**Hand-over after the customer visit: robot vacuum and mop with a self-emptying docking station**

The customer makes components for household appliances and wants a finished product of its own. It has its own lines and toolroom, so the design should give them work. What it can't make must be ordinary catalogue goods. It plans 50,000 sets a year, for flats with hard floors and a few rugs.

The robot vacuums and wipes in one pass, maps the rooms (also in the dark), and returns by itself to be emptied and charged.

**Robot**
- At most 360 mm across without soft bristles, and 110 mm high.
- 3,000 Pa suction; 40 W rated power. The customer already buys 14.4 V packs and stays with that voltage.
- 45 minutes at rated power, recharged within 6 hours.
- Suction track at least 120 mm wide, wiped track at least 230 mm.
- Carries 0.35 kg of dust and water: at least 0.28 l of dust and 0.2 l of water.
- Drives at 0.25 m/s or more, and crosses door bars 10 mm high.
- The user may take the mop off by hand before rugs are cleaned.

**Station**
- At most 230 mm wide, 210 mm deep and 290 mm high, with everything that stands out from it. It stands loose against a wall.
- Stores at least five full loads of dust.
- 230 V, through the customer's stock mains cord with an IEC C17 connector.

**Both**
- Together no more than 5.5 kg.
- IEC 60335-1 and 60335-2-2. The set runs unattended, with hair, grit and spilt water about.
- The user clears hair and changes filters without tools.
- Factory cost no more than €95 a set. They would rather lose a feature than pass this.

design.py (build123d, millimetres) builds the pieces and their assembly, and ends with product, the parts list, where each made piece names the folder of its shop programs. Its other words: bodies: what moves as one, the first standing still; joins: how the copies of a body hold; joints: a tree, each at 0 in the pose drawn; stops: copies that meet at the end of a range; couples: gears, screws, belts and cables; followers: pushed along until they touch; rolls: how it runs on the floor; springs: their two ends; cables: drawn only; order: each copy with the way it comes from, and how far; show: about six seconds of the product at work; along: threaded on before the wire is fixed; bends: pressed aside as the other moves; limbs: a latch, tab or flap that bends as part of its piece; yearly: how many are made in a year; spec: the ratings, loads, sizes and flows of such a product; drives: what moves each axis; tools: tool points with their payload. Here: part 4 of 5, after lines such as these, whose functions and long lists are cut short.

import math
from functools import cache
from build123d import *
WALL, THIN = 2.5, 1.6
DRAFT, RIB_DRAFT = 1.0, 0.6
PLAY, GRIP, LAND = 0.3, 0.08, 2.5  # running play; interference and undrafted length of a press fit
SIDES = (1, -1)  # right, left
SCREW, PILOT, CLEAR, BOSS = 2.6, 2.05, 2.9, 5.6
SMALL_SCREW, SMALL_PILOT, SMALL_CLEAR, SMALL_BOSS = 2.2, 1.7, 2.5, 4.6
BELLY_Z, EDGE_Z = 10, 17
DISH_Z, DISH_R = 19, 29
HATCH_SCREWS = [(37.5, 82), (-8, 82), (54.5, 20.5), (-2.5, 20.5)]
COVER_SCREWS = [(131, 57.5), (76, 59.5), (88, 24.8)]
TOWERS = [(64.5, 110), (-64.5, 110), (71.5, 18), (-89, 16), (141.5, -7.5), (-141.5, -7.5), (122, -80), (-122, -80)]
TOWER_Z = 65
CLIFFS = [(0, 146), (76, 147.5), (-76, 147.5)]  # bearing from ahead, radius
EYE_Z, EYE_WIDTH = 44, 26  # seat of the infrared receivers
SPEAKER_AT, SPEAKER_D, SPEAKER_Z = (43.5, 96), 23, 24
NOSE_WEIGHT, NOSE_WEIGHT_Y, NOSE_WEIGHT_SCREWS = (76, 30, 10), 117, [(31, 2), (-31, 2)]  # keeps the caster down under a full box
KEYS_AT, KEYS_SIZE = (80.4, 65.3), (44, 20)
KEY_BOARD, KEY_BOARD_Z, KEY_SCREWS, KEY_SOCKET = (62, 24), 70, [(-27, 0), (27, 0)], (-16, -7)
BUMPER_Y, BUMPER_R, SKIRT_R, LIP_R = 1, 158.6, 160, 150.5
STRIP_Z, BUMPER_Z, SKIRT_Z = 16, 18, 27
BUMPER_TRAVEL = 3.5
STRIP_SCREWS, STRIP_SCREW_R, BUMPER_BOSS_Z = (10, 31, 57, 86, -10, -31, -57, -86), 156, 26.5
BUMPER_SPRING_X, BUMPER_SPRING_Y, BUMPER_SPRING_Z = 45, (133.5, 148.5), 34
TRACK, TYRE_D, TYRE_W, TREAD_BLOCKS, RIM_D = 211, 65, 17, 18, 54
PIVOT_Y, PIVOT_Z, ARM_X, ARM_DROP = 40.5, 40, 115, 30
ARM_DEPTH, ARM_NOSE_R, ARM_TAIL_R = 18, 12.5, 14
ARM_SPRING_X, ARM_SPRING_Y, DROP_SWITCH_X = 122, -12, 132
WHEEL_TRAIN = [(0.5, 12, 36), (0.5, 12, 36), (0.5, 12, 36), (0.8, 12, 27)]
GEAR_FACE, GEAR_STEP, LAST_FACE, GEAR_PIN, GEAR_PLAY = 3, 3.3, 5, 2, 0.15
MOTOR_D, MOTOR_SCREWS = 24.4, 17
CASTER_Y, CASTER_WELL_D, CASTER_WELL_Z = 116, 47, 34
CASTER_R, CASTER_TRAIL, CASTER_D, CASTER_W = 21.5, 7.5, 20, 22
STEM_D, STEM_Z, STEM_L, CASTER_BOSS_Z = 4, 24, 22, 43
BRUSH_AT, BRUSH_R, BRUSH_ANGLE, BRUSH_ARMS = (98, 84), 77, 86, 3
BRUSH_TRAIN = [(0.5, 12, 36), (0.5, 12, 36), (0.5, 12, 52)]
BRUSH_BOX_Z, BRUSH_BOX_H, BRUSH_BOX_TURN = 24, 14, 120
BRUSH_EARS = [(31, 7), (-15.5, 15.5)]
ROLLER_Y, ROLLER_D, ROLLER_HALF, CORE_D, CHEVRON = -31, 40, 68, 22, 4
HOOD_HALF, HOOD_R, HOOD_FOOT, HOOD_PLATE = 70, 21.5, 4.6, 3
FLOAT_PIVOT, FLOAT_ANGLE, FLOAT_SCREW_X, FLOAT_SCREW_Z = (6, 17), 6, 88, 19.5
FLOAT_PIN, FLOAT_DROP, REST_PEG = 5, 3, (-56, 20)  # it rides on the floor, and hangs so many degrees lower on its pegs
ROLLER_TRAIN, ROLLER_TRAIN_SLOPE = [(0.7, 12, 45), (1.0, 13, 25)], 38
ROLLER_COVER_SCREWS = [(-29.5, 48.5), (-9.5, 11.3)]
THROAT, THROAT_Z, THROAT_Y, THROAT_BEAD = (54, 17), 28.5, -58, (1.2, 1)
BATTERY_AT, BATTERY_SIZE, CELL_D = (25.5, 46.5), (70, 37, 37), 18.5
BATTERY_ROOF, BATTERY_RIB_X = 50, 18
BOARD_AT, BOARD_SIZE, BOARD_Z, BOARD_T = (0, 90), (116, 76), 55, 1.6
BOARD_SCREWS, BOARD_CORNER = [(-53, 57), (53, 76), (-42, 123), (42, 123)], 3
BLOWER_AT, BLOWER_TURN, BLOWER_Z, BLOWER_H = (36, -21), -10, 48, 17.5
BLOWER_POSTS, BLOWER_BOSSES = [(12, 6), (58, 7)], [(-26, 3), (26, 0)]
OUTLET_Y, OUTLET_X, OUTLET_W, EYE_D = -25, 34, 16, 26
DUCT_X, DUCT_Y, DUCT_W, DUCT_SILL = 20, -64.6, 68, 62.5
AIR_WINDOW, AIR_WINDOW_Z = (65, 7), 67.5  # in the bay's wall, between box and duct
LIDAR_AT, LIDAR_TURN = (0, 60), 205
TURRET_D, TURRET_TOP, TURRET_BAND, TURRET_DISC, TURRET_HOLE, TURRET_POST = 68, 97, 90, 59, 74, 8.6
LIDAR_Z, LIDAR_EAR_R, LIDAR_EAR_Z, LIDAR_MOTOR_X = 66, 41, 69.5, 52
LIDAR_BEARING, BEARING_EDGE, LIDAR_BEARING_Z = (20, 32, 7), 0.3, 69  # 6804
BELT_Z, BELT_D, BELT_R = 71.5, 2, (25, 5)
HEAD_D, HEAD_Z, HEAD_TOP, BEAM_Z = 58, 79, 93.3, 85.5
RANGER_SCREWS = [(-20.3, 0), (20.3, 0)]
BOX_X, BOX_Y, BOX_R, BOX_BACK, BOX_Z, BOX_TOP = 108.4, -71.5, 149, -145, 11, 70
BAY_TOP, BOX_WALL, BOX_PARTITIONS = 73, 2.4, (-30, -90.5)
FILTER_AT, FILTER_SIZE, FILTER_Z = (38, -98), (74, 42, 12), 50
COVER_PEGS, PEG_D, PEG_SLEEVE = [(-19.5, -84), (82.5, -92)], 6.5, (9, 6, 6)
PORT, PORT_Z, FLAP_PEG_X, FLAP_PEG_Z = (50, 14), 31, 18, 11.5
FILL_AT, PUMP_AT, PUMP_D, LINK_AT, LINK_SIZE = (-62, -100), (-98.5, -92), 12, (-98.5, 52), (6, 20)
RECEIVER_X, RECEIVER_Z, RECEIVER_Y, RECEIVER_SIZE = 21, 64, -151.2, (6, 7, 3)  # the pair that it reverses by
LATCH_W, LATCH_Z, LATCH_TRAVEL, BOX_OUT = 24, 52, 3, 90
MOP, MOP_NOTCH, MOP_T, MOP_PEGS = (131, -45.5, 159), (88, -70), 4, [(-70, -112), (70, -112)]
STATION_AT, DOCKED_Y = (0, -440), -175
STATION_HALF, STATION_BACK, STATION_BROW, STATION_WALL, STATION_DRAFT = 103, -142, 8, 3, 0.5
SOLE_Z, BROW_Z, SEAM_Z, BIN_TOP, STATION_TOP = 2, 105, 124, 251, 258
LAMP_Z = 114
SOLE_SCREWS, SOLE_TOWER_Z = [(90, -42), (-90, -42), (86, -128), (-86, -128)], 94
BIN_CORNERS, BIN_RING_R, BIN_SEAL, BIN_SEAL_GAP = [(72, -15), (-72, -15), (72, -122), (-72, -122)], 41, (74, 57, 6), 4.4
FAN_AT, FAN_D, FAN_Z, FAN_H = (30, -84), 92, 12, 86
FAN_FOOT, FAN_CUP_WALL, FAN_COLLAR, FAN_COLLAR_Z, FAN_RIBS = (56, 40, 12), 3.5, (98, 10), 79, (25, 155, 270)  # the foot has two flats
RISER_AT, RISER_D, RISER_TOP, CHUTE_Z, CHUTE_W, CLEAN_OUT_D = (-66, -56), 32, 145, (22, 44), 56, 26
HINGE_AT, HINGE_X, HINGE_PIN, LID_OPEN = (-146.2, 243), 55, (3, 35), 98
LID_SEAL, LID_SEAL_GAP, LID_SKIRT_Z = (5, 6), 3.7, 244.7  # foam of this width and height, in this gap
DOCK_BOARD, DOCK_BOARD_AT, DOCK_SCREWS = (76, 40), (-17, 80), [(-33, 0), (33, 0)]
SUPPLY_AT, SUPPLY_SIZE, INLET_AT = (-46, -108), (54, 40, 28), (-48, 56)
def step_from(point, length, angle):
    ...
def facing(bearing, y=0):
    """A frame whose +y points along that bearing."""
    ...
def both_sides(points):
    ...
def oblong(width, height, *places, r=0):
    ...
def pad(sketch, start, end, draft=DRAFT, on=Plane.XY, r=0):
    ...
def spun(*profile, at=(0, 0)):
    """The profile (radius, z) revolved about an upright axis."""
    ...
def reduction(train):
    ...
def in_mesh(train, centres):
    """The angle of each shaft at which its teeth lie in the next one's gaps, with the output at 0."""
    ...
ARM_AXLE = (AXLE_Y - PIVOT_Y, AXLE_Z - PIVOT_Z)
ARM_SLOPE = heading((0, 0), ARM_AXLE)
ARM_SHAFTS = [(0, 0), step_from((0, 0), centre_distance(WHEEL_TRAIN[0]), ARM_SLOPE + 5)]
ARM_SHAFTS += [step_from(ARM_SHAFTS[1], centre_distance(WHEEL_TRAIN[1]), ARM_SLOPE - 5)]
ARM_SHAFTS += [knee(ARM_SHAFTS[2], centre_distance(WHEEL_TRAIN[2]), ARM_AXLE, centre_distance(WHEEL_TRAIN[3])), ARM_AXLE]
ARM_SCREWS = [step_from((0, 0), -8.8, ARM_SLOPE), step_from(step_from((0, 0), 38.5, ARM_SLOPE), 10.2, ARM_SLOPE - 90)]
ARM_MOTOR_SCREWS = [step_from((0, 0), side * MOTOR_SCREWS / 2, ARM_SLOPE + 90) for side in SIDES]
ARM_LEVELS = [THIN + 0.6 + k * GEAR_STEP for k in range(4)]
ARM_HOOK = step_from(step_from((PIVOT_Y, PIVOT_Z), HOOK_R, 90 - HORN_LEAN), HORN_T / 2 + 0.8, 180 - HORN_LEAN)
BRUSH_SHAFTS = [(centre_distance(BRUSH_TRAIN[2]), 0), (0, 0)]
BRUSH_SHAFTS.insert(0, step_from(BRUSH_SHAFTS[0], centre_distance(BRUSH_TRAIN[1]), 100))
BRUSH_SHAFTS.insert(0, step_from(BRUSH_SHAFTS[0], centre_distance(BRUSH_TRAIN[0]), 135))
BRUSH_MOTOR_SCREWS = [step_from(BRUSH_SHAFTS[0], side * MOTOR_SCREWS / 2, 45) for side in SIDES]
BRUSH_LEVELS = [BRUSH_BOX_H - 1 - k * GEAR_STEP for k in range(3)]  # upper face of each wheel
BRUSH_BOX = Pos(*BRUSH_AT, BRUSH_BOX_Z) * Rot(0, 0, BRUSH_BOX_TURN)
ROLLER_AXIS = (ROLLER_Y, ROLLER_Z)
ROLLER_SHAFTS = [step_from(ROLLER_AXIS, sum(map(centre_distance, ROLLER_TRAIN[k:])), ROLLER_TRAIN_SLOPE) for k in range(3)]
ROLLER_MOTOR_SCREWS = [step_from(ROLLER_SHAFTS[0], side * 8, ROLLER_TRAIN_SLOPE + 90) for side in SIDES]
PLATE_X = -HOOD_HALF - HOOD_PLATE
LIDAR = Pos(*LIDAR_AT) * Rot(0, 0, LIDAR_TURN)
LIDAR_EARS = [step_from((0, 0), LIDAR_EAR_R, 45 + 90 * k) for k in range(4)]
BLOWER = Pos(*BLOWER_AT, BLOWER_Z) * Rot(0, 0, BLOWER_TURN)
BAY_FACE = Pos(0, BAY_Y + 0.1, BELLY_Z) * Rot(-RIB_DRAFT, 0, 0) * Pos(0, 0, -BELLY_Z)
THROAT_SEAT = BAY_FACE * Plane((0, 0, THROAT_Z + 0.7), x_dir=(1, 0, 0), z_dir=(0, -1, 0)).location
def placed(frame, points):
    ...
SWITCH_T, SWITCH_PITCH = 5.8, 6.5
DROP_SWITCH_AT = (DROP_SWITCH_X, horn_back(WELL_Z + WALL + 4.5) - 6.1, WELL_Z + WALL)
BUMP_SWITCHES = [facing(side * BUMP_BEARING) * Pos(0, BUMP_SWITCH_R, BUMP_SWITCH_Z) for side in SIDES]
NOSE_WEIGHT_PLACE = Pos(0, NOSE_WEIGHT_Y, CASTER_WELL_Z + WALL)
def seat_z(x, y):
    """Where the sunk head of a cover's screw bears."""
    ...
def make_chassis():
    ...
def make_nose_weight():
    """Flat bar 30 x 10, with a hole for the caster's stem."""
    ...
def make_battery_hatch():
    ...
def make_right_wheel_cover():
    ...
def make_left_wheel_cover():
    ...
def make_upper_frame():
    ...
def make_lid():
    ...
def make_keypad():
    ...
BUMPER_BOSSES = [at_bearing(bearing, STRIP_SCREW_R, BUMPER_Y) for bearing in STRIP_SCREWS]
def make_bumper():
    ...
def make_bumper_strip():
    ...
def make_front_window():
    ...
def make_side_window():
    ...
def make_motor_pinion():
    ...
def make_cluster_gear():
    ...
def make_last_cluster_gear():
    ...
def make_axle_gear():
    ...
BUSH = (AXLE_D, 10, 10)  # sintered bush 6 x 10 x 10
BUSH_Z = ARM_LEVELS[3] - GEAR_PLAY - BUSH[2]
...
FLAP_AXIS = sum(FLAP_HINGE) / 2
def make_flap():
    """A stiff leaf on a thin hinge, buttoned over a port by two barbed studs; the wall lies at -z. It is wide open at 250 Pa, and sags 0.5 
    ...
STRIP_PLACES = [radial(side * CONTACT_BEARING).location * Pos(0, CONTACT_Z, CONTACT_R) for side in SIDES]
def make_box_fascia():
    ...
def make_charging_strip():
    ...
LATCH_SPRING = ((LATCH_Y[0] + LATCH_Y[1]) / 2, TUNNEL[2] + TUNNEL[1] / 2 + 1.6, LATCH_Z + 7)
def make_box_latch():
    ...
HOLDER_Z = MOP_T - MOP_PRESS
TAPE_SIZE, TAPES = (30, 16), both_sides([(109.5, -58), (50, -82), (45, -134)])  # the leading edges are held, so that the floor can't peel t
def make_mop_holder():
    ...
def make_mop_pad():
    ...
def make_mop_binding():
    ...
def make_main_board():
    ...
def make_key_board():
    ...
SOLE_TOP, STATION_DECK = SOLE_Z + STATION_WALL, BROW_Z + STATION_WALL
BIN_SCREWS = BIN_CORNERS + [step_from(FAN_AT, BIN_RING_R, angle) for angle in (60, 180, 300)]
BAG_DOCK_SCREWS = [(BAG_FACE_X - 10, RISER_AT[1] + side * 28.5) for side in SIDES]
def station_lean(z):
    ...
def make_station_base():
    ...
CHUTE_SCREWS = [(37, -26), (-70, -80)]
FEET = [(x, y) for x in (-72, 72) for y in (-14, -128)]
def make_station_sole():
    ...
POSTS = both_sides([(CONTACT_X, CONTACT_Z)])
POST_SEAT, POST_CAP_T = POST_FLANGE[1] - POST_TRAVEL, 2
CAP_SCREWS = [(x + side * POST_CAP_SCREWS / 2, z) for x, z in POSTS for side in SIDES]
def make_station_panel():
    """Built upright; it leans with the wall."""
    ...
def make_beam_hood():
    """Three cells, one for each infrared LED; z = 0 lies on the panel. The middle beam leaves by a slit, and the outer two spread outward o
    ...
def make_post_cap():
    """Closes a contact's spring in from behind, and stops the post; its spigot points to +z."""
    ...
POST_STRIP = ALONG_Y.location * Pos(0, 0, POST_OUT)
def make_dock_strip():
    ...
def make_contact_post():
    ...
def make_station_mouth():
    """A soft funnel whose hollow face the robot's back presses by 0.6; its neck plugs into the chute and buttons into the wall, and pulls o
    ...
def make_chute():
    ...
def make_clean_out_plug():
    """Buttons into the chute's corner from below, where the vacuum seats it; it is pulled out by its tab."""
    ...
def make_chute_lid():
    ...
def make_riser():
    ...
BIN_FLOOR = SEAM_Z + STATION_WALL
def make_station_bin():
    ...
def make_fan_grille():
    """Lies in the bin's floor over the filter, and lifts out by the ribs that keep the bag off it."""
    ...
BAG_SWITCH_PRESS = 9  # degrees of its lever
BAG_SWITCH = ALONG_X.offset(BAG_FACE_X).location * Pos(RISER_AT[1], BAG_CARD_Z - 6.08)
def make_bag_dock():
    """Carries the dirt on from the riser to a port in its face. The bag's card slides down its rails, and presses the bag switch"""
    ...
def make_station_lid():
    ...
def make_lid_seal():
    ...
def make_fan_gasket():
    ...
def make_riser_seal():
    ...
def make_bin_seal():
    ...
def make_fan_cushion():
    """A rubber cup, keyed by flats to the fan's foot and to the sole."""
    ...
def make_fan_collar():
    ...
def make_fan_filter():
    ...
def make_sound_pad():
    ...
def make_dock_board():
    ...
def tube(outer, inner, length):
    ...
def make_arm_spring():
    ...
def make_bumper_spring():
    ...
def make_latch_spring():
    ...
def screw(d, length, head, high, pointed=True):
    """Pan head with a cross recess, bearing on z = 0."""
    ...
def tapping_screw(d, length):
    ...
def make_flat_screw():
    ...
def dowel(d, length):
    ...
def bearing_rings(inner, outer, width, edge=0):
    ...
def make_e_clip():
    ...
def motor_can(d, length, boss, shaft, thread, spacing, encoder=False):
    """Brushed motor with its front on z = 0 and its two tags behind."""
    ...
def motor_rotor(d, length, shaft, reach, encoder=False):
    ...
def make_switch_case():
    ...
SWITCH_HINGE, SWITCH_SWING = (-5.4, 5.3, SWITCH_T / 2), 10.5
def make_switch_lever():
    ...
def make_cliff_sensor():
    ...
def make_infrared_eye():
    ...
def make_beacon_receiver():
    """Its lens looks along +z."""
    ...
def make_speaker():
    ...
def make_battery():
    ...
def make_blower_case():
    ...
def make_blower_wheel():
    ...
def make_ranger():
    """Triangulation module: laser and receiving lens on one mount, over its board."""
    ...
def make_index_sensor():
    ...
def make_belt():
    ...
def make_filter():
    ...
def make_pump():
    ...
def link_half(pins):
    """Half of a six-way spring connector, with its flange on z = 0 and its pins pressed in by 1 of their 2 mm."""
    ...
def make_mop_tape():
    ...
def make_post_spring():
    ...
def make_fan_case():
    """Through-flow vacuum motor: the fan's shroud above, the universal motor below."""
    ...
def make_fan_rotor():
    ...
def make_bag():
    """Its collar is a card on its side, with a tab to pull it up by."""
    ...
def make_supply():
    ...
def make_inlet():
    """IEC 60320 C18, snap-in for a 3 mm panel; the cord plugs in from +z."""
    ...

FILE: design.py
def make_lamp():
    with BuildPart() as lamp:
        add(spun((0, 0), (1.9, 0), (1.9, 1), (1.5, 1), (1.5, 5.15, 1.4), (0, 5.15)))
        pad(oblong(3, 0.5), 0, -4, 0)
    return lamp.part


def make_foot():
    with BuildPart() as foot:
        add(spun((0, 0), (5, 0), (4.2, -SOLE_Z), (0, -SOLE_Z)))
    return foot.part


# Placing

def across(x, at, way=1, angle=0):
    """On an axis along x through (y, z), pointing that way and turned by the angle."""
    return Plane((x, *at), x_dir=(0, *step_from((0, 0), 1, angle)), z_dir=(way, 0, 0)).location


def lengthwise(x, y, z, way=1):
    return Plane((x, y, z), x_dir=(-way, 0, 0), z_dir=(0, way, 0)).location


def upward(x, y, z, angle=0):
    """Upside down: a screw that is driven from below."""
    return Pos(x, y, z) * Rot(0, 0, angle) * Rot(180, 0, 0)


def on_arm(side, at, depth, way=1, angle=0):
    return across(side * (ARM_X + depth), (PIVOT_Y + at[0], PIVOT_Z + at[1]), side * way, angle)


def switch_place(side, frame):
    """The lever's tip points inboard on both sides."""
    return frame * Pos(0, 0, SWITCH_T) * Rot(0, 180, 0) if side > 0 else frame


ARM_ANGLES, BRUSH_ANGLES, ROLLER_ANGLES = in_mesh(WHEEL_TRAIN, ARM_SHAFTS), in_mesh(BRUSH_TRAIN, BRUSH_SHAFTS), in_mesh(ROLLER_TRAIN, ROLLER_SHAFTS)
DROP_SWITCHES = [Pos(side * DROP_SWITCH_X, *DROP_SWITCH_AT[1:]) for side in SIDES]
SWITCHES = [switch_place(side, frame) for frames in (DROP_SWITCHES, BUMP_SWITCHES) for side, frame in zip(SIDES, frames)]
CASTER = Pos(0, CASTER_Y)
BRUSH = Pos(*BRUSH_AT) * Rot(0, 0, BRUSH_ANGLE)
ROLLER = Pos(0, *ROLLER_AXIS)
BRUSH_MOTOR = BRUSH_BOX * Pos(*BRUSH_SHAFTS[0], BRUSH_BOX_H + THIN) * Rot(0, 0, 45) * Rot(180, 0, 0)
LIDAR_MOTOR = LIDAR * Pos(LIDAR_MOTOR_X, 0, LIDAR_Z) * Rot(0, 0, 90)
ROLLER_MOTOR = across(-HOOD_HALF, ROLLER_SHAFTS[0], -1, ROLLER_TRAIN_SLOPE + 90)
HEAD = Pos(*LIDAR_AT) * Rot(0, 0, -60)
BOX_FACE = Pos(0, BOX_Y, BOX_TOP) * Rot(-DRAFT, 0, 0) * Pos(0, 0, -BOX_TOP)
FLAPS = [lengthwise(0, BOX_Y - BOX_WALL - wall_lean(THROAT_Z), THROAT_Z, -1) * Rot(-DRAFT, 0, 0), lengthwise(0, BOX_BACK + wall_lean(PORT_Z), PORT_Z, -1) * Rot(DRAFT, 0, 0)]
STATION = Pos(*STATION_AT)
PANEL_PLACE = STATION * Pos(0, 0, SOLE_Z) * Rot(STATION_DRAFT, 0, 0) * Pos(0, 0, -SOLE_Z)
POST_PLACES = [PANEL_PLACE * Pos(x, 0, z) for x, z in POSTS]
PAD_PLACES = [STATION * Pos(side * (STATION_HALF - STATION_WALL), 0, SOLE_Z) * Rot(0, -side * STATION_DRAFT, 0) * across(0, (-84, 56), -side) for side in SIDES]

if __name__ == "__main__":
    screw_8, screw_10, small_screw, flat_screw = tapping_screw(SCREW, 8), tapping_screw(SCREW, 10), tapping_screw(SMALL_SCREW, 6.5), make_flat_screw()
    motor_screw, large_motor_screw, duct_screw = screw(2, 4, 4, 1.6, False), screw(2.5, 6, 5, 2.1, False), screw(2.5, 4, 5, 2.1, False)
    wheel_motor, wheel_rotor = motor_can(MOTOR_D, 30.8, 6, 2, 2, MOTOR_SCREWS, True), motor_rotor(MOTOR_D, 30.8, 2, 5.4, True)
    flat_motor = motor_can(MOTOR_D, 12.3, 6, 2, 2, MOTOR_SCREWS)
    pinion, cluster, last_cluster, axle_gear = make_motor_pinion(), make_cluster_gear(), make_last_cluster_gear(), make_axle_gear()
    axle, wheel, tyre, arm_spring, bumper_spring = make_axle(), make_wheel(), make_tyre(), make_arm_spring(), make_bumper_spring()
    arm_pin, brush_pin, bush = dowel(GEAR_PIN, 18), dowel(GEAR_PIN, 14), tube(BUSH[1], BUSH[0] + 0.02, BUSH[2])
    switch_case, switch_lever, cliff_sensor, eye = make_switch_case(), make_switch_lever(), make_cliff_sensor(), make_infrared_eye()
    tuft, blade, bristles, pivot_block = make_tuft(), make_roller_blade(), make_bristle_row(), make_pivot_block()
    flap, strip, duct_gasket, peg_sleeve, tape = make_flap(), make_charging_strip(), make_duct_gasket(), tube(*PEG_SLEEVE), make_mop_tape()
    roller_rings, lidar_rings = bearing_rings(3, 7, 3), bearing_rings(*LIDAR_BEARING, BEARING_EDGE)
    post, post_strip, post_spring, sound_pad, foot, hinge_pin = make_contact_post(), make_dock_strip(), make_post_spring(), make_sound_pad(), make_foot(), dowel(*HINGE_PIN)
    assembly = Compound(children=[
        Location() * make_chassis(),  # Chassis-1
        Location() * make_battery_hatch(),  # Battery hatch-1
        Location() * make_right_wheel_cover(),  # Right wheel cover-1
        Location() * make_left_wheel_cover(),  # Left wheel cover-1

        *[upward(*p, seat_z(*p)) * screw_8 for p in HATCH_SCREWS + both_sides(COVER_SCREWS)],  # Cover screw
        Location() * make_upper_frame(),  # Upper frame-1
        *[upward(*p, TOWER_Z - WALL) * screw_10 for p in TOWERS],  # Frame screw
        Location() * make_lid(),  # Lid-1
        Pos(*KEYS_AT) * make_keypad(),  # Keypad-1
        Pos(*KEYS_AT, KEY_BOARD_Z) * make_key_board(),  # Key board-1
        *[upward(*p, KEY_BOARD_Z) * small_screw for p in placed(Pos(*KEYS_AT), KEY_SCREWS)],  # Key board screw
        Location() * make_bumper(),  # Bumper-1
        Location() * make_bumper_strip(),  # Bumper strip-1
        *[upward(*p, STRIP_Z + 0.8) * small_screw for p in BUMPER_BOSSES],  # Strip screw
        Location() * make_front_window(),  # Front window-1
        Location() * make_side_window(),  # Side window-1
        *[lengthwise(side * BUMPER_SPRING_X, BUMPER_SPRING_Y[0] - 0.1, BUMPER_SPRING_Z) * bumper_spring for side in SIDES],  # Bumper spring
        *[place * switch_case for place in SWITCHES],  # Switch
        *[place * switch_lever for place in SWITCHES],  # Switch lever
        *[facing(bearing) * Pos(0, r, EDGE_Z) * cliff_sensor for bearing, r in CLIFFS],  # Cliff sensor
        *[facing(bearing) * Pos(0, r, EYE_Z) * eye for bearing, r in CLIFFS[:2]],  # Infrared eye
        Pos(*SPEAKER_AT, SPEAKER_Z) * make_speaker(),  # Speaker-1
        NOSE_WEIGHT_PLACE * make_nose_weight(),  # Nose weight-1
        *[NOSE_WEIGHT_PLACE * Pos(*p, NOSE_WEIGHT[2]) * tapping_screw(SCREW, 16) for p in NOSE_WEIGHT_SCREWS],  # Weight screw
        Pos(*BATTERY_AT, BATTERY_ROOF - BATTERY_SIZE[2]) * make_battery(),  # Battery-1
        Pos(*BOARD_AT, BOARD_Z) * make_main_board(),  # Main board-1
        *[Pos(*p, BOARD_Z + BOARD_T) * screw_8 for p in BOARD_SCREWS],  # Board screw

        across(ARM_X, (PIVOT_Y, PIVOT_Z)) * make_right_arm_case(),  # Right arm case-1
        across(ARM_X, (PIVOT_Y, PIVOT_Z)) * make_right_arm_lid(),  # Right arm lid-1
        across(-ARM_X, (PIVOT_Y, PIVOT_Z)) * make_left_arm_case(),  # Left arm case-1
        across(-ARM_X, (PIVOT_Y, PIVOT_Z)) * make_left_arm_lid(),  # Left arm lid-1
        *[on_arm(side, p, ARM_DEPTH + THIN) * flat_screw for side in SIDES for p in ARM_SCREWS],  # Arm screw
        *[on_arm(side, (0, 0), 0, 1, ARM_SLOPE - 90) * wheel_motor for side in SIDES],  # Wheel motor
        *[on_arm(side, (0, 0), 0) * wheel_rotor for side in SIDES],  # Wheel motor rotor
        *[on_arm(side, p, THIN) * motor_screw for side in SIDES for p in ARM_MOTOR_SCREWS],  # Motor screw
        *[on_arm(side, (0, 0), ARM_LEVELS[0], 1, ARM_ANGLES[0]) * pinion for side in SIDES],  # Motor pinion
        *[on_arm(side, ARM_SHAFTS[k], ARM_LEVELS[k - 1], 1, ARM_ANGLES[k]) * cluster for side in SIDES for k in (1, 2)],  # Cluster gear
        *[on_arm(side, ARM_SHAFTS[3], ARM_LEVELS[2], 1, ARM_ANGLES[3]) * last_cluster for side in SIDES],  # Last cluster gear
        *[on_arm(side, p, 0.8) * arm_pin for side in SIDES for p in ARM_SHAFTS[1:4]],  # Arm gear pin
        *[on_arm(side, ARM_AXLE, ARM_LEVELS[3]) * axle_gear for side in SIDES],  # Axle gear
        *[on_arm(side, ARM_AXLE, BUSH_Z) * bush for side in SIDES],  # Axle bush
        *[on_arm(side, ARM_AXLE, AXLE_START) * axle for side in SIDES],  # Axle
        *[on_arm(side, ARM_AXLE, WHEEL_MID, 1, -90) * wheel for side in SIDES],  # Wheel
        *[on_arm(side, ARM_AXLE, WHEEL_MID, 1, -90) * tyre for side in SIDES],  # Tyre
        *[lengthwise(side * ARM_SPRING_X, ARM_SPRING_Y, ARM_HOOK[1]) * arm_spring for side in SIDES],  # Arm spring

        CASTER * make_caster_fork(),  # Caster fork-1
        CASTER * Pos(0, 0, STEM_Z) * make_caster_stem(),  # Caster stem-1
        CASTER * Pos(0, 0, STEM_Z + STEM_GROOVE[1]) * make_e_clip(),  # Caster clip-1
        across(0, (CASTER_Y - CASTER_TRAIL, CASTER_D / 2)) * make_caster_roller(),  # Caster roller-1
        across(-CASTER_AXLE[1] / 2, (CASTER_Y - CASTER_TRAIL, CASTER_D / 2)) * dowel(*CASTER_AXLE),  # Caster axle-1

        BRUSH_BOX * make_brush_gearbox(),  # Brush gearbox-1
        BRUSH_BOX * make_brush_gearbox_lid(),  # Brush gearbox lid-1
        *[BRUSH_BOX * Pos(*p, BRUSH_BOX_H + THIN) * screw_10 for p in BRUSH_EARS],  # Gearbox screw
        BRUSH_MOTOR * flat_motor,  # Brush motor-1
        BRUSH_MOTOR * motor_rotor(MOTOR_D, 12.3, 2, 5.8),  # Brush motor rotor-1
        *[BRUSH_BOX * upward(*p, BRUSH_BOX_H) * motor_screw for p in BRUSH_MOTOR_SCREWS],  # Motor screw
        BRUSH_BOX * upward(*BRUSH_SHAFTS[0], BRUSH_LEVELS[0], BRUSH_ANGLES[0]) * pinion,  # Motor pinion-3
        *[BRUSH_BOX * upward(*BRUSH_SHAFTS[k], BRUSH_LEVELS[k - 1], BRUSH_ANGLES[k]) * cluster for k in (1, 2)],  # Cluster gear
        *[BRUSH_BOX * Pos(*p, 0.8) * brush_pin for p in BRUSH_SHAFTS[1:3]],  # Brush gear pin
        BRUSH_BOX * Pos(0, 0, BRUSH_GEAR_Z) * make_brush_gear(),  # Brush gear-1
        Pos(*BRUSH_AT, DISH_Z + 3.5) * tube(13, BRUSH_SHANK, BRUSH_BOX_Z - DISH_Z - 3.5),  # Felt ring-1
        BRUSH * make_side_brush(),  # Side brush-1
        *[BRUSH * Rot(0, 0, turn) * tuft for turn in BRUSH_TURNS],  # Tuft

        Location() * make_roller_housing(),  # Roller housing-1
        Location() * make_roller_gear_cover(),  # Roller gear cover-1
        *[across(PLATE_X - COVER_BOSS - THIN, p, -1) * small_screw for p in ROLLER_COVER_SCREWS],  # Gear cover screw
        ROLLER_MOTOR * motor_can(27.7, 37.8, 10, 2.3, 2.5, 16),  # Roller motor-1
        ROLLER_MOTOR * motor_rotor(27.7, 37.8, 2.3, 12),  # Roller motor rotor-1
        *[across(PLATE_X, p, -1) * large_motor_screw for p in ROLLER_MOTOR_SCREWS],  # Roller motor screw
        across(PLATE_X - ROLLER_LEVELS[1], ROLLER_SHAFTS[0], -1, ROLLER_ANGLES[0]) * make_roller_pinion(),  # Roller pinion-1
        across(PLATE_X - ROLLER_LEVELS[1] - ROLLER_FACES[1], ROLLER_SHAFTS[1], 1, ROLLER_ANGLES[1]) * make_roller_cluster_gear(),  # Roller cluster gear-1
        across(-HOOD_HALF - 1.2, ROLLER_SHAFTS[1], -1) * dowel(3, 14),  # Roller gear pin-1
        across(PLATE_X - ROLLER_LEVELS[0], ROLLER_AXIS) * make_roller_gear(),  # Roller gear-1
        across(PLATE_X, ROLLER_AXIS) * tube(SPIGOT_D + 3, SPIGOT_D, HOOD_PLATE),  # Roller bush-1
        ROLLER * make_roller_core(),  # Roller core-1
        *[ROLLER * Rot(turn, 0, 0) * blade for turn in (0, 180)],  # Roller blade
        *[ROLLER * Rot(turn, 0, 0) * bristles for turn in (90, 270)],  # Bristle row
        across(-ROLLER_HALF, ROLLER_AXIS) * make_roller_socket(),  # Roller socket-1
        across(CAP_X[0] - 9, ROLLER_AXIS) * dowel(3, 12),  # Roller stub-1
        across(CAP_X[0], ROLLER_AXIS) * roller_rings[0],  # Roller bearing inner-1
        across(CAP_X[0], ROLLER_AXIS) * roller_rings[1],  # Roller bearing outer-1
        across(CAP_X[0], ROLLER_AXIS) * make_roller_cap(),  # Roller cap-1
        Location() * make_roller_guard(),  # Roller guard-1
        Location() * make_guard_lip(),  # Guard lip-1
        *[Pos(-side * PLATE_X, *FLOAT_PIVOT) * Rot(0, 0, 90 - 90 * side) * pivot_block for side in SIDES],  # Pivot block
        *[Pos(side * FLOAT_SCREW_X, FLOAT_PIVOT[0], FLOAT_SCREW_Z + WALL) * screw_8 for side in SIDES],  # Pivot screw
        Location() * make_bellows(),  # Bellows-1

        BLOWER * make_blower_case(),  # Blower-1
        BLOWER * make_blower_wheel(),  # Blower wheel-1
        *[Pos(*p, BLOWER_Z + 2) * screw_8 for p in BLOWER_POSTS],  # Blower screw
        Location() * make_suction_duct(),  # Suction duct-1
        *[Pos(*p, DUCT_FLOOR + 1.4) * duct_screw for p in placed(BLOWER, BLOWER_BOSSES)],  # Duct screw
        lengthwise(DUCT_X, DUCT_Y, AIR_WINDOW_Z, -1) * duct_gasket,  # Duct gasket-1
        BAY_FACE * lengthwise(DUCT_X, 0, AIR_WINDOW_Z, -1) * duct_gasket,  # Duct gasket-2
        THROAT_SEAT * make_throat_gasket(),  # Throat gasket-1
        BLOWER * across(OUTLET_X - 5, (OUTLET_Y, BLOWER_H / 2)) * make_exhaust_duct(),  # Exhaust duct-1

        LIDAR * make_lidar_base(),  # Lidar base-1
        *[LIDAR * upward(*p, LIDAR_Z) * screw_10 for p in LIDAR_EARS],  # Lidar screw
        LIDAR_MOTOR * flat_motor,  # Lidar motor-1
        LIDAR_MOTOR * motor_rotor(MOTOR_D, 12.3, 2, 8),  # Lidar motor rotor-1
        *[LIDAR * Pos(*p, LIDAR_Z + THIN) * motor_screw for p in LIDAR_MOTOR_SCREWS],  # Motor screw
        LIDAR * Pos(LIDAR_MOTOR_X, 0) * make_lidar_pulley(),  # Lidar pulley-1
        LIDAR * Pos(0, 0, BELT_Z) * make_belt(),  # Lidar belt-1
        LIDAR * Pos(0, 0, LIDAR_BEARING_Z) * lidar_rings[0],  # Lidar bearing inner-1
        LIDAR * Pos(0, 0, LIDAR_BEARING_Z) * lidar_rings[1],  # Lidar bearing outer-1
        LIDAR * Pos(0, 0, LIDAR_BEARING_Z + 1) * tube(LIDAR_BEARING[0] - 4, 8, 6),  # Sending coil-1
        LIDAR * Pos(*INDEX_AT, LIDAR_Z) * make_index_sensor(),  # Index sensor-1
        HEAD * make_lidar_table(),  # Lidar table-1
        HEAD * Pos(0, 0, TABLE_Z - 0.3) * tube(14, 8, HEAD_Z - TABLE_Z + 0.3),  # Receiving coil-1
        HEAD * Pos(0, 0, HEAD_Z) * make_ranger(),  # Ranger-1
        *[HEAD * Pos(*p, HEAD_Z + 1.6) * small_screw for p in RANGER_SCREWS],  # Ranger screw
        HEAD * make_lidar_hood(),  # Lidar hood-1
        Pos(*LIDAR_AT) * make_turret_guard(),  # Turret guard-1
        Pos(*LIDAR_AT, TURRET_TOP - 1) * make_turret_disc(),  # Turret disc-1

        Location() * make_box(),  # Box-1
        Location() * make_box_top(),  # Box top-1
        Location() * make_dust_lid(),  # Dust lid-1
        make_dust_seal(),  # Dust seal-1
        Location() * make_box_fascia(),  # Box fascia-1
        *[lengthwise(side * RECEIVER_X, RECEIVER_Y, RECEIVER_Z, -1) * make_beacon_receiver() for side in SIDES],  # Beacon receiver
        Location() * make_box_latch(),  # Box latch-1
        Pos(0, *LATCH_SPRING[:2]) * make_latch_spring(),  # Latch spring-1
        Pos(*FILTER_AT, FILTER_Z) * make_filter_gasket(),  # Filter gasket-1
        Pos(*FILTER_AT, FILTER_SEAT) * make_filter(),  # Filter-1
        *[upward(*p, COVER_Z) * peg_sleeve for p in COVER_PEGS],  # Peg sleeve
        *[Pos(*p, BOX_Z) * peg_sleeve for p in MOP_PEGS],  # Peg sleeve
        Location() * make_filter_cover(),  # Filter cover-1
        Pos(*FILL_AT, BOX_TOP - 0.5) * make_fill_plug(),  # Fill plug-1
        *[place * flap for place in FLAPS],  # Flap
        Pos(*PUMP_AT, BOX_Z + BOX_WALL) * make_pump(),  # Pump-1
        BOX_FACE * lengthwise(LINK_AT[0], 0, LINK_AT[1]) * link_half(False),  # Link pads-1
        BAY_FACE * lengthwise(LINK_AT[0], 0, LINK_AT[1], -1) * link_half(True),  # Link pins-1
        *[place * strip for place in STRIP_PLACES],  # Charging strip
        Location() * make_mop_holder(),  # Mop holder-1
        *[Pos(*p, HOLDER_Z) * tape for p in TAPES],  # Mop tape
        Location() * make_mop_pad(),  # Mop pad-1
        Location() * make_mop_binding(),  # Mop binding-1

        STATION * make_station_base(),  # Station base-1
        STATION * make_station_sole(),  # Station sole-1
        *[STATION * upward(*p, SOLE_TOWER_Z - WALL) * screw_10 for p in SOLE_SCREWS],  # Sole screw
        *[STATION * Pos(*p, SOLE_Z) * foot for p in FEET],  # Foot
        STATION * make_station_bin(),  # Station bin-1
        *[STATION * Pos(*p, BIN_FLOOR) * screw_10 for p in BIN_SCREWS],  # Bin screw
        STATION * Pos(*FAN_AT, SEAM_Z - BIN_SEAL[2]) * make_bin_seal(),  # Bin seal-1
        STATION * Pos(*FAN_AT, BIN_FLOOR) * make_fan_grille(),  # Fan grille-1
        STATION * Pos(*RISER_AT, BIN_FLOOR) * make_riser_seal(),  # Riser seal-1
        STATION * make_bag_dock(),  # Bag dock-1
        *[STATION * Pos(*p, BIN_FLOOR + WALL) * tapping_screw(SCREW, 12) for p in BAG_DOCK_SCREWS],  # Bag dock screw
        STATION * BAG_SWITCH * switch_case,  # Switch-5
        STATION * BAG_SWITCH * Pos(*SWITCH_HINGE) * Rot(0, 0, -BAG_SWITCH_PRESS) * Pos(*SWITCH_HINGE).inverse() * switch_lever,  # Switch lever-5
        STATION * make_station_lid(),  # Station lid-1
        STATION * Pos(0, 0, LID_SKIRT_Z + PLAY) * make_lid_seal(),  # Lid seal-1
        *[STATION * across(side * (HINGE_X - HINGE_PIN[1] / 2), HINGE_AT, side) * hinge_pin for side in SIDES],  # Hinge pin
        PANEL_PLACE * make_station_panel(),  # Station panel-1
        PANEL_PLACE * lengthwise(0, *DOCK_BOARD_AT, -1) * make_dock_board(),  # Dock board-1
        *[PANEL_PLACE * lengthwise(-x, DOCK_BOARD_AT[0] - BOARD_T, DOCK_BOARD_AT[1] + z, -1) * small_screw for x, z in DOCK_SCREWS],  # Dock board screw
        PANEL_PLACE * lengthwise(0, -STATION_WALL, DOCK_BOARD_AT[1], -1) * make_beam_hood(),  # Beam hood-1
        *[place * post for place in POST_PLACES],  # Contact post
        *[place * POST_STRIP * post_strip for place in POST_PLACES],  # Dock strip
        *[place * lengthwise(0, POST_SEAT, 0) * post_spring for place in POST_PLACES],  # Post spring
        *[place * lengthwise(0, POST_SEAT, 0) * make_post_cap() for place in POST_PLACES],  # Post cap
        *[PANEL_PLACE * lengthwise(x, POST_SEAT - POST_CAP_T, z, -1) * small_screw for x, z in CAP_SCREWS],  # Post cap screw
        STATION * lengthwise(0, STATION_BROW - 5, LAMP_Z) * make_lamp(),  # Lamp-1
        STATION * make_station_mouth(),  # Station mouth-1
        STATION * make_chute(),  # Chute-1
        STATION * Pos(*RISER_AT, CHUTE_Z[0]) * make_clean_out_plug(),  # Clean out plug-1
        STATION * make_chute_lid(),  # Chute lid-1
        *[STATION * Pos(*p, CHUTE_Z[1] + WALL) * screw_10 for p in CHUTE_SCREWS],  # Chute screw
        STATION * Pos(*RISER_AT, CHUTE_Z[1] + WALL) * make_riser(),  # Riser-1
        STATION * make_bag(),  # Bag-1
        STATION * Pos(*FAN_AT, FAN_Z) * make_fan_case(),  # Fan-1
        STATION * Pos(*FAN_AT, FAN_Z) * make_fan_rotor(),  # Fan rotor-1
        STATION * Pos(*FAN_AT) * make_fan_cushion(),  # Fan cushion-1
        STATION * Pos(*FAN_AT, FAN_COLLAR_Z) * make_fan_collar(),  # Fan collar-1
        STATION * Pos(*FAN_AT, FAN_Z + FAN_H) * make_fan_gasket(),  # Fan gasket-1
        STATION * Pos(*FAN_AT, STATION_DECK) * make_fan_filter(),  # Fan filter-1
        *[place * sound_pad for place in PAD_PLACES],  # Sound pad
        STATION * Pos(*SUPPLY_AT, SOLE_TOP + 7) * make_supply(),  # Supply-1
        *[STATION * Pos(SUPPLY_AT[0], SUPPLY_AT[1] + side * (SUPPLY_SIZE[1] / 2 + 4), SOLE_TOP + 9) * screw_8 for side in SIDES],  # Supply screw
        STATION * lengthwise(INLET_AT[0], STATION_BACK + station_lean(INLET_AT[1]), INLET_AT[1], -1) * Rot(-STATION_DRAFT, 0, 0) * make_inlet(),  # Inlet-1
    ])


# The product

BLACK, GLOSS, GREY, WHITE = "#1c1c1d plastic", "#060607 plastic", "#3a3a3c plastic", "white plastic"
UP, DOWN, AHEAD, BACK, RIGHT, LEFT = (0, 0, 1), (0, 0, -1), (0, 1, 0), (0, -1, 0), (1, 0, 0), (-1, 0, 0)
POM = "acetal (POM)"
BLOWER_UNIT = "brushless DC motor with centrifugal blower, 14.4 V 25 W, 3000 Pa, 18000 rpm, with driver and brass inserts"


def copies(name, *numbers):
    return [f"{name}-{n}" for n in numbers]


def first(count, name):
    return copies(name, *range(1, count + 1))


def ones(*names):
    return [f"{name}-1" for name in names]


def made(material, finish, *names, **more):
    return {name: {"folder": name.lower().replace(" ", "_"), "material": material, "finish": finish, **more} for name in names}


def standard(title, *names):
    return {name: {"bought": title, "finish": "steel"} for name in names}


def unit(title, material, finish, grams, **more):
    return {"bought": title, "material": material, "finish": finish, "grams": grams, **more}


def tapped(d, pitch, places, z, depth):
    return [{"male": False, "d": d, "pitch": pitch, "from": [x, y, z], "to": [x, y, z - depth]} for x, y in places]

def motor(name, title, grams, d=2, pitch=0.4, spacing=MOTOR_SCREWS):
    title += ", knurled shaft"
    return {name: unit(title, "steel", "zinc steel", 0.7 * grams, threads=tapped(d, pitch, both_sides([(spacing / 2, 0)]), 0, 3.5)),
            f"{name} rotor": unit(title, "steel", "copper", 0.3 * grams)}


def put(names, way=None, travel=30, **more):
    step = {"put": [names] if isinstance(names, str) else names, **more}
    return {**step, "from": way, "travel": travel} if way else step


def group(name, *steps):
    return {"group": name, "steps": list(steps)}


def hinge(name, on, at, axis, **more):
    return {"name": name, "type": "hinge", "on": on, "moves": name, "at": tuple(at), "axis": axis, **more}


def slide(name, on, at, axis, travel, **more):
    return {"name": name, "type": "slide", "on": on, "moves": name, "at": tuple(at), "axis": axis, "range": [0, travel], **more}


def gear_train(train, shafts, gears):
    """Each shaft follows the next one toward the output."""
    return [{"follows": shafts[k], "drive": shafts[k + 1], "ratio": -wheel / pinion, "between": gears[k:k + 2]} for k, (_, pinion, wheel) in reversed(list(enumerate(train)))]


def turned_by(frame, way):
    return tuple((frame * Pos(*way)).position - frame.position)


PIECES = {
    **made("PC-ABS V0", BLACK, "Chassis", "Upper frame", "Battery hatch", "Right wheel cover", "Left wheel cover"),
    **made("PC-ABS", BLACK, "Lid", "Bumper", "Bumper strip", "Turret guard"),
    **made("PA6-GF30", BLACK, "Right arm case", "Left arm case"),
    **made("ABS", BLACK, "Right arm lid", "Left arm lid", "Brush gearbox lid", "Roller housing",
           "Roller guard", "Suction duct", "Exhaust duct", "Lidar base", "Lidar table", "Lidar hood", "Box fascia", "Mop holder", "Filter cover"),
    **made("ABS", GREY, "Roller core"),
    **made("PC", "clear", "Box", "Box top", "Dust lid"),
    **made("PC", GLOSS, "Front window", "Side window", "Turret disc"),
    **made(POM, WHITE, "Cluster gear", "Axle gear", "Roller cluster gear"),
    **made("PA6", "#e8e0c8 plastic", "Motor pinion", "Last cluster gear", "Brush gear", "Roller pinion", "Roller gear"),
    **made(POM, BLACK, "Caster fork", "Roller socket", "Roller cap", "Pivot block", "Lidar pulley", "Box latch", "Brush gearbox", "Roller gear cover"),
    **made("PA6", BLACK, "Caster roller", "Wheel"),
    **made("TPU", "#242425 rubber", "Tyre", "Side brush"),
    **made("silicone", "#151516 rubber", "Keypad", "Bellows", "Fill plug", "Flap"),
    **made("rubber EPDM", "black rubber", "Guard lip"),
    **made("TPE", "black rubber", "Roller blade"),
    **made("foam", "dark grey foam", "Duct gasket", "Throat gasket", "Filter gasket"),
    **made("fabric", "#b4b4b4 fabric", "Mop pad"),
    **made("cold-heading steel C10C", "zinc steel", "Axle", "Caster stem"),
    **made("mild steel S235", "zinc steel", "Nose weight"),
    **made("spring steel", "steel", "Arm spring", "Bumper spring", "Latch spring"),
    **made("phosphor bronze", "nickel", "Charging strip"),
    **made("FR4", "green", "Main board", "Key board"),
    **standard("TAPPING 2.6x8", "Cover screw", "Board screw", "Pivot screw", "Blower screw"),
    **standard("TAPPING 2.6x10", "Frame screw", "Gearbox screw", "Lidar screw"),
    **standard("TAPPING 2.6x16", "Weight screw"),
    **standard("TAPPING 2.2x6.5", "Strip screw", "Gear cover screw", "Key board screw", "Ranger screw"),
    # Screws that go into a motor or the blower have a thread-locking patch.
    **standard("ISO7045 M2x4", "Motor screw"),
    **standard("ISO7045 M2.5x6", "Roller motor screw"),
    **standard("ISO7045 M2.5x4", "Duct screw"),
    **standard("ISO2338 2x18", "Arm gear pin"),
    **standard("ISO2338 2x14", "Brush gear pin"),
    **standard("ISO2338 3x14", "Roller gear pin"),
    **standard("DIN6799 3.2", "Caster clip"),
    **standard("BEARING 683", "Roller bearing inner", "Roller bearing outer"),
    **standard("BEARING 6804", "Lidar bearing inner", "Lidar bearing outer"),
    "Roller stub": unit("grooved pin 3 x 12 ISO 8745, grooved over half its length", "stainless steel 304", "steel", 0.7),
    "Caster axle": unit("plain hinge pin 3 x 28, knurled over the last 2.5 mm of its trailing end", "stainless steel 304", "steel", 1.5),
    "Arm screw": unit("countersunk thread-forming screw 2.2 x 8", "steel", "steel", 0.2, threads=[{"male": True, "d": SMALL_SCREW, "pitch": -1, "from": [0, 0, -1.2], "to": [0, 0, -8]}]),
    **motor("Wheel motor", "brushed DC motor 370, 12 V, 6000 rpm, 5 mN m rated, 25 mN m and 1.5 A stalled, with Hall encoder", 56),
    **motor("Brush motor", "brushed DC motor 300, 12 V, 6600 rpm, 1 mN m rated, 0.35 A stalled", 22),
    **motor("Lidar motor", "brushed DC motor 300, 5 V, 2200 rpm, 0.7 mN m rated, 0.2 A stalled", 22),
    **motor("Roller motor", "brushed DC motor 385, 12 V, 9500 rpm, 8 mN m rated, 4 A stalled", 76, 2.5, 0.45, 16),
    "Blower": unit(BLOWER_UNIT, "PBT-GF30", GREY, 85, threads=tapped(2.5, 0.45, BLOWER_BOSSES, BLOWER_H, 3)),
    "Blower wheel": unit(BLOWER_UNIT, "PBT-GF30", WHITE, 25),
    "Switch": unit("lever microswitch 12.8 x 6.5 x 5.8, 1 A", "pbt", "black plastic", 0.5),
    "Switch lever": unit("lever microswitch 12.8 x 6.5 x 5.8, 1 A", "stainless steel 301", "stainless steel", 0.1),
    "Axle bush": unit("sintered bronze bush 6 x 10 x 10", "sintered bronze", "bronze", 3.4),
    "Roller bush": unit("sintered bronze bush 10 x 13 x 3", "sintered bronze", "bronze", 1.1),
    "Felt ring": unit("felt sealing ring 8 x 13 x 1.5", "felt", "grey felt", 0.1),
    "Cliff sensor": unit("reflective infrared cliff sensor 3.3 V in a clear holder", "PC", GREY, 2),
    "Infrared eye": unit("infrared proximity sensor module 3.3 V", "PC", GLOSS, 2),
    "Beacon receiver": unit("infrared receiver module 38 kHz, 5 V", "PC", GLOSS, 0.4),
    "Index sensor": unit("reflective photo-interrupter 3.3 V", "PC", BLACK, 0.3),
    "Speaker": unit("speaker 23 mm, 8 ohm 1 W", "steel", BLACK, 5),
    "Battery": unit("lithium-ion pack 14.4 V 2600 mAh, four 18650 cells with protection board, thermistor and three-way socket", "cells", "#2a62b8 plastic", 200),
    "Ranger": unit("laser triangulation module 5 V 1 W, class 1, with optical data link", "PC", GLOSS, 16),
    "Sending coil": unit("ferrite pot coil 16 mm with driver and photodiode, fixed side of a rotary power link", "ferrite", "copper", 4),
    "Receiving coil": unit("ferrite pot coil 14 mm with infrared LED, turning side of a rotary power link", "ferrite", "copper", 1.5),
    "Lidar belt": unit("elastic polyurethane drive belt 1.7 mm, 195 long", "TPU", "orange rubber", 0.6),
    "Tuft": unit("nylon bristle tuft, 0.2 mm filaments", "PA6", "#4a4a4a plastic", 0.4, flexible=True),
    "Bristle row": unit("bristle strip: nylon tufts of 0.15 mm filaments, stapled into an ABS back 4 mm wide", "PA6", "#77777a plastic", 3.5, flexible=True),
    "Filter": unit("pleated HEPA filter 74 x 42 x 12 with mesh prefilter", "paper", "white", 12),
    "Pump": unit("diaphragm water pump 5 V 0.5 W with check valve", "PA6", WHITE, 12),
    "Link pads": unit("six-way spring connector 2 A, pad half", "PA6", "black plastic", 0.8),
    "Link pins": unit("six-way spring connector 2 A, pin half", "PA6", "black plastic", 1.1),
    "Peg sleeve": unit("EPDM tube 6 x 9, 6 long", "rubber EPDM", "black rubber", 0.25),
    "Dust seal": unit("self-adhesive foam sealing tape 2 x 6", "foam", "dark grey foam", 0.5),
    "Mop binding": unit("polyester binding tape 10 mm", "fabric", "#c4c4c4 fabric", 2),
    "Mop tape": unit("hook-and-loop tape 16 mm, 30 long: self-adhesive hook side and sew-on loop side", "fabric", "black fabric", 0.3),
}

BODIES = {
    "chassis": ones("Chassis"),
    "bumper": ones("Bumper", "Bumper strip", "Front window", "Side window") + first(len(STRIP_SCREWS), "Strip screw"),
    "caster swivel": ones("Caster fork", "Caster stem", "Caster clip", "Caster axle"),
    "caster roller": ones("Caster roller"),
    "side brush": ones("Brush gear", "Side brush") + first(BRUSH_ARMS, "Tuft"),
    "brush rotor": ["Brush motor rotor-1", "Motor pinion-3"],
    "brush gear 1": ["Cluster gear-5"],
    "brush gear 2": ["Cluster gear-6"],
    "roller float": ones("Roller housing", "Roller gear cover", "Roller motor", "Roller gear pin", "Roller bush", "Roller bearing outer", "Roller cap", "Roller guard", "Guard lip")
    + first(2, "Gear cover screw") + first(2, "Roller motor screw"),
    "roller": ones("Roller gear", "Roller core", "Roller socket", "Roller stub", "Roller bearing inner") + first(2, "Roller blade") + first(2, "Bristle row"),
    "roller gear": ones("Roller cluster gear"),
    "roller rotor": ones("Roller motor rotor", "Roller pinion"),
    "blower": ones("Blower wheel"),
    "lidar": ones("Lidar table", "Lidar bearing outer", "Receiving coil", "Ranger", "Lidar hood") + first(2, "Ranger screw"),
    "lidar rotor": ones("Lidar motor rotor", "Lidar pulley"),
    "box": ones("Box", "Box top", "Box fascia", "Fill plug", "Pump", "Link pads", "Mop holder", "Mop pad", "Mop binding", "Latch spring")
    + first(2, "Flap") + first(2, "Charging strip") + first(2, "Beacon receiver") + copies("Peg sleeve", 3, 4) + first(len(TAPES), "Mop tape"),
    "dust lid": ones("Dust lid", "Dust seal", "Filter gasket", "Filter", "Filter cover") + first(2, "Peg sleeve"),
    "latch": ones("Box latch"),
}

BRUSH_POINTS = [(*p, BRUSH_BOX_Z + 8) for p in placed(BRUSH_BOX, BRUSH_SHAFTS)]
JOINTS = [
    slide("bumper", "chassis", (0, BUMPER_R, STRIP_Z), BACK, BUMPER_TRAVEL),
    hinge("caster swivel", "chassis", (0, CASTER_Y, CASTER_WELL_Z + 4), UP),
    hinge("caster roller", "caster swivel", (0, CASTER_Y - CASTER_TRAIL, CASTER_D / 2), RIGHT),
    *(hinge(name, "chassis", at, UP) for name, at in zip(("brush rotor", "brush gear 1", "brush gear 2", "side brush"), BRUSH_POINTS)),
    hinge("roller float", "chassis", (0, *FLOAT_PIVOT), LEFT, range=[-FLOAT_DROP, FLOAT_ANGLE], lifted=True),
    *(hinge(name, "roller float", (PLATE_X, *at), LEFT) for name, at in zip(("roller rotor", "roller gear", "roller"), ROLLER_SHAFTS)),
    hinge("blower", "chassis", (*BLOWER_AT, BLOWER_Z + 3), UP),
    hinge("lidar", "chassis", (*LIDAR_AT, BELT_Z), UP),
    hinge("lidar rotor", "chassis", LIDAR_MOTOR.position, UP),
    slide("box", "chassis", (0, BOX_Y, BOX_TOP), BACK, BOX_OUT, comes_out=True, after={"latch": LATCH_TRAVEL}, holds_by=["Box latch-1", "Upper frame-1"]),
    slide("latch", "box", (0, LATCH_SPRING[0], LATCH_Z), DOWN, LATCH_TRAVEL),
    slide("dust lid", "box", (*FILTER_AT, BOX_TOP), UP, 30, comes_out=True, after={"latch": LATCH_TRAVEL, "box": BOX_OUT}, holds_by=ones("Dust seal", "Box")),
]
COUPLES = [
    *gear_train(BRUSH_TRAIN, ["brush rotor", "brush gear 1", "brush gear 2", "side brush"], ["Motor pinion-3", "Cluster gear-5", "Cluster gear-6", "Brush gear-1"]),
    *gear_train(ROLLER_TRAIN, ["roller rotor", "roller gear", "roller"], ones("Roller pinion", "Roller cluster gear", "Roller gear")),
    {"follows": "lidar rotor", "drive": "lidar", "between": ones("Lidar pulley", "Lidar table"), "belt": "Lidar belt-1"},
]
STOPS = [
    {"joint": "bumper", "at": 0, "between": ones("Bumper strip", "Chassis")},
    {"joint": "bumper", "at": BUMPER_TRAVEL, "between": ones("Bumper", "Chassis")},
    {"joint": "roller float", "at": -FLOAT_DROP, "between": ones("Roller housing", "Chassis")},
    {"joint": "roller float", "at": FLOAT_ANGLE, "between": ones("Roller housing", "Chassis")},
    {"joint": "latch", "at": 0, "between": ones("Box latch", "Box fascia")},
    {"joint": "latch", "at": LATCH_TRAVEL, "between": ones("Box latch", "Box fascia")},
]
SPRINGS = [{"copy": "Latch spring-1", "from": ["box", (0, *LATCH_SPRING[:2])], "to": ["latch", (0, *LATCH_SPRING[::2])]}]
FOLLOWERS = []

# Drives: motor torque x reduction x 0.92 a gear stage
WHEEL_GAIN, BRUSH_GAIN, ROLLER_GAIN = (reduction(train) * 0.92 ** len(train) for train in (WHEEL_TRAIN, BRUSH_TRAIN, ROLLER_TRAIN))
DRIVES = [
    {"joint": "side brush", "by": ones("Brush motor", "Brush motor rotor"), "rated": round(0.001 * BRUSH_GAIN, 3), "peak": round(0.004 * BRUSH_GAIN, 2), "speed": 840},
    {"joint": "roller", "by": ones("Roller motor", "Roller motor rotor"), "rated": round(0.008 * ROLLER_GAIN, 3), "peak": round(0.03 * ROLLER_GAIN, 2), "speed": 6900},
    {"joint": "lidar", "by": ones("Lidar motor", "Lidar motor rotor"), "rated": 0.003, "peak": 0.008, "speed": 1980},
    {"joint": "blower", "by": ones("Blower", "Blower wheel"), "rated": 0.01, "peak": 0.02, "speed": 108000},
]

JOINS = [[f"{a}-1", f"{b}-1", how] for a, b, how in [
    ("Lid", "Upper frame", "snap"), ("Front window", "Bumper", "glue"), ("Side window", "Bumper", "glue"), ("Turret disc", "Turret guard", "glue"),
    ("Speaker", "Chassis", "glue"), ("Link pins", "Chassis", "glue"), ("Bellows", "Chassis", "snap"), ("Throat gasket", "Chassis", "glue"),
    ("Caster stem", "Caster fork", "press"), ("Caster axle", "Caster fork", "press"), ("Side brush", "Brush gear", "press"),
    ("Roller pinion", "Roller motor rotor", "press"), ("Roller gear pin", "Roller housing", "press"), ("Roller bush", "Roller housing", "press"),
    ("Roller socket", "Roller core", "press"), ("Roller stub", "Roller core", "press"), ("Roller bearing inner", "Roller stub", "press"),
    ("Roller bearing outer", "Roller cap", "press"), ("Roller guard", "Roller housing", "snap"), ("Guard lip", "Roller guard", "glue"),
    ("Duct gasket", "Suction duct", "glue"), ("Exhaust duct", "Blower", "glue"),
    ("Lidar pulley", "Lidar motor rotor", "press"), ("Lidar bearing inner", "Lidar base", "glue"), ("Lidar bearing outer", "Lidar table", "glue"),
    ("Sending coil", "Lidar base", "glue"), ("Receiving coil", "Lidar table", "glue"), ("Index sensor", "Lidar base", "glue"), ("Lidar hood", "Lidar table", "glue"),
    ("Box top", "Box", "weld"), ("Box fascia", "Box", "weld"), ("Filter gasket", "Dust lid", "glue"), ("Dust seal", "Dust lid", "glue"), ("Fill plug", "Box top", "press"), ("Pump", "Box", "glue"),
    ("Link pads", "Box", "glue"), ("Mop binding", "Mop pad", "sew")]]
JOINS += [[copy, f"{on}-1", how] for count, name, on, how in [
    (4, "Switch", "Chassis", "glue"), (3, "Cliff sensor", "Chassis", "glue"), (2, "Infrared eye", "Chassis", "glue"), (2, "Brush gear pin", "Brush gearbox", "press"),
    (3, "Tuft", "Side brush", "overmould"), (2, "Roller blade", "Roller core", "overmould"), (2, "Bristle row", "Roller core", "glue"), (2, "Flap", "Box", "snap"),
    (2, "Charging strip", "Box fascia", "glue"), (2, "Beacon receiver", "Box fascia", "glue"), (len(TAPES), "Mop tape", "Mop holder", "glue")] for copy in first(count, name)]
JOINS += [["Motor pinion-3", "Brush motor rotor-1", "press"], ["Duct gasket-2", "Chassis-1", "glue"]]
for sleeve, socket, peg in zip(first(4, "Peg sleeve"), ones("Dust lid", "Dust lid", "Box", "Box"), ones("Filter cover", "Filter cover", "Mop holder", "Mop holder")):
    JOINS += [[sleeve, socket, "glue"], [peg, sleeve, "press"]]
JOINS += [["Mop pad-1", tape, "sew"] for tape in first(len(TAPES), "Mop tape")]

# The robot's blower draws the inlet flap open and the emptying flap shut; the station's fan draws both open.
LIMBS = [{"name": name, "of": f"Flap-{n}", "box": [(-PORT[0] / 2 - 3, -PORT[1] / 2 - 3, -0.1), (PORT[0] / 2 + 3, FLAP_AXIS, FLAP_T + 0.5)],
          "at": tuple((place * Pos(0, FLAP_AXIS, 0.3)).position), "axis": LEFT, "range": [0, FLAP_OPEN]} for n, (name, place) in enumerate(zip(("inlet flap", "emptying flap"), FLAPS), 1)]

WHEEL_MODULES = []
for n, (side, hand) in enumerate(zip(SIDES, ("right", "left")), 1):
    case, lid, arm, out, inward = f"{hand.title()} arm case-1", f"{hand.title()} arm lid-1", f"{hand} arm", (side, 0, 0), (-side, 0, 0)
    can, rotor, small, last, large, shaft, hub, tread, sleeve = (f"{name}-{n}" for name in (
        "Wheel motor", "Wheel motor rotor", "Motor pinion", "Last cluster gear", "Axle gear", "Axle", "Wheel", "Tyre", "Axle bush"))
    clusters, lid_screws, can_screws = (copies(name, 2 * n - 1, 2 * n) for name in ("Cluster gear", "Arm screw", "Motor screw"))
    pins = copies("Arm gear pin", 3 * n - 2, 3 * n - 1, 3 * n)
    shafts = [f"{hand} {name}" for name in ("rotor", "gear 1", "gear 2", "gear 3", "wheel")]
    BODIES[arm] = [case, lid, can, sleeve, *lid_screws, *can_screws, *pins]
    BODIES.update(zip(shafts, ([rotor, small], clusters[:1], clusters[1:], [last], [large, shaft, hub, tread])))
    JOINTS += [hinge(arm, "chassis", (side * TRACK / 2, PIVOT_Y, PIVOT_Z), RIGHT, range=[0, ARM_DROP], lifted=True)]
    JOINTS += [hinge(name, arm, on_arm(side, at, 6).position, LEFT) for name, at in zip(shafts, ARM_SHAFTS)]
    COUPLES += gear_train(WHEEL_TRAIN, shafts, [small, *clusters, last, large])
    STOPS += [{"joint": arm, "at": angle, "between": [case, "Chassis-1"]} for angle in (0, ARM_DROP)]
    DRIVES += [{"joint": shafts[-1], "by": [can, rotor], "rated": round(0.005 * WHEEL_GAIN, 2), "peak": round(0.0096 * WHEEL_GAIN, 2), "speed": 500}]
    JOINS += [[a, b, "press"] for a, b in [(small, rotor), (large, shaft), (hub, shaft), (sleeve, case), *((pin, case) for pin in pins)]] + [[tread, hub, "overmould"]]
    SPRINGS += [{"copy": f"Arm spring-{n}", "from": ["chassis", (side * ARM_SPRING_X, ARM_SPRING_Y, ARM_HOOK[1])], "to": [arm, (side * ARM_SPRING_X, *ARM_HOOK)]},
                {"copy": f"Bumper spring-{n}", "from": ["chassis", (side * BUMPER_SPRING_X, BUMPER_SPRING_Y[0] - 0.1, BUMPER_SPRING_Z)],
                 "to": ["bumper", (side * BUMPER_SPRING_X, BUMPER_SPRING_Y[1], BUMPER_SPRING_Z)]}]
    for number, name, pusher in [(n, f"{hand} drop switch", case), (n + 2, f"{hand} bump switch", "Bumper-1")]:
        BODIES[name] = [f"Switch lever-{number}"]
        JOINTS += [hinge(name, "chassis", (SWITCHES[number - 1] * Pos(*SWITCH_HINGE)).position, (0, 0, side), range=[0, SWITCH_SWING])]
        FOLLOWERS += [{"joint": name, "between": [f"Switch lever-{number}", pusher], "toward": -1}]
    WHEEL_MODULES += [
        group(f"{hand} wheel", put(hub), put(tread, out)),
        group(f"{hand} axle", put(shaft), put(large, out, 10)),
        group(f"{hand} module", put(case), put(sleeve, out), put([can, rotor], inward, 40), put(can_screws, out), put(small, out), put(pins, out), put(clusters[0], out),
              put(clusters[1], out), put(last, out), put(f"@{hand} axle", out, 40), put(lid, out), put(lid_screws, out), put(f"@{hand} wheel", inward, 50)),
        put(f"@{hand} module", DOWN, 70), put(f"{hand.title()} wheel cover-1", DOWN, 40)]

ORDER = [
    put("Chassis-1"),
    *WHEEL_MODULES,
    put(copies("Cover screw", *range(5, 11)), DOWN), put(first(2, "Arm spring"), UP),
    *(put([f"Switch-{n}", f"Switch lever-{n}"], UP, 50) for n in range(1, 5)),
    put(first(3, "Cliff sensor"), UP, 70), put(first(2, "Infrared eye"), UP, 40), put("Speaker-1", UP, 60), put("Link pins-1", BACK, 10),
    put(["Duct gasket-2", "Throat gasket-1"], BACK),
    group("caster", put("Caster fork-1"), put("Caster stem-1", UP), put("Caster roller-1", DOWN), put("Caster axle-1", RIGHT, 40)),
    put("@caster", DOWN, 50), put("Caster clip-1", LEFT, 8), put("Nose weight-1", UP, 50), put(first(2, "Weight screw"), UP, 50),
    group("brush lid", put("Brush gearbox lid-1"), put(ones("Brush motor", "Brush motor rotor"), UP), put(copies("Motor screw", 5, 6), DOWN), put("Motor pinion-3", DOWN)),
    group("brush drive", put("Brush gearbox-1"), put(first(2, "Brush gear pin"), UP), put("Brush gear-1", UP, 40), put("Cluster gear-6", UP), put("Cluster gear-5", UP),
          put("@brush lid", UP), put("Felt ring-1", DOWN)),
    put("@brush drive", UP, 70), put(first(2, "Gearbox screw"), UP),
    group("roller cap", put("Roller cap-1"), put(ones("Roller bearing inner", "Roller bearing outer"), LEFT, 10)),
    group("roller", put("Roller core-1"), put("Roller blade-1", UP), put("Roller blade-2", DOWN), put("Bristle row-1", BACK), put("Bristle row-2", AHEAD),
          put("Roller socket-1", LEFT), put("Roller stub-1", RIGHT), put("@roller cap", RIGHT)),
    group("roller drive", put("Roller housing-1"), put("Roller bush-1", LEFT), put("Roller gear pin-1", LEFT), put(ones("Roller motor", "Roller motor rotor"), RIGHT, 20),
          put(first(2, "Roller motor screw"), LEFT), put("Roller gear-1", LEFT), put("Roller pinion-1", LEFT), put("Roller cluster gear-1", LEFT),
          put("Roller gear cover-1", LEFT), put(first(2, "Gear cover screw"), LEFT), put("Pivot block-1", RIGHT), put("Pivot block-2", LEFT)),
    put("@roller drive", UP, 80), put(first(2, "Pivot screw"), UP, 60), put("Bellows-1", BACK),
    group("blower", put(ones("Blower", "Blower wheel")), put("Exhaust duct-1", turned_by(BLOWER, RIGHT), 10), put("Suction duct-1", UP), put(first(2, "Duct screw"), UP),
          put("Duct gasket-1", BACK)),
    put("@blower", UP, 40), put(first(2, "Blower screw"), UP),
    put("Main board-1", UP), put(first(4, "Board screw"), UP), put(first(2, "Bumper spring"), AHEAD, 20),
    group("fascia", put("Box fascia-1"), *(put(f"Charging strip-{n}", turned_by(place, UP)) for n, place in enumerate(STRIP_PLACES, 1)),
          put(first(2, "Beacon receiver"), AHEAD), put("Box latch-1", AHEAD), put("Latch spring-1", AHEAD)),
    group("dust lid", put("Dust lid-1"), put("Dust seal-1", DOWN), put(first(2, "Peg sleeve"), UP), put("Filter gasket-1", UP), put("Filter-1", UP), put("Filter cover-1", UP)),
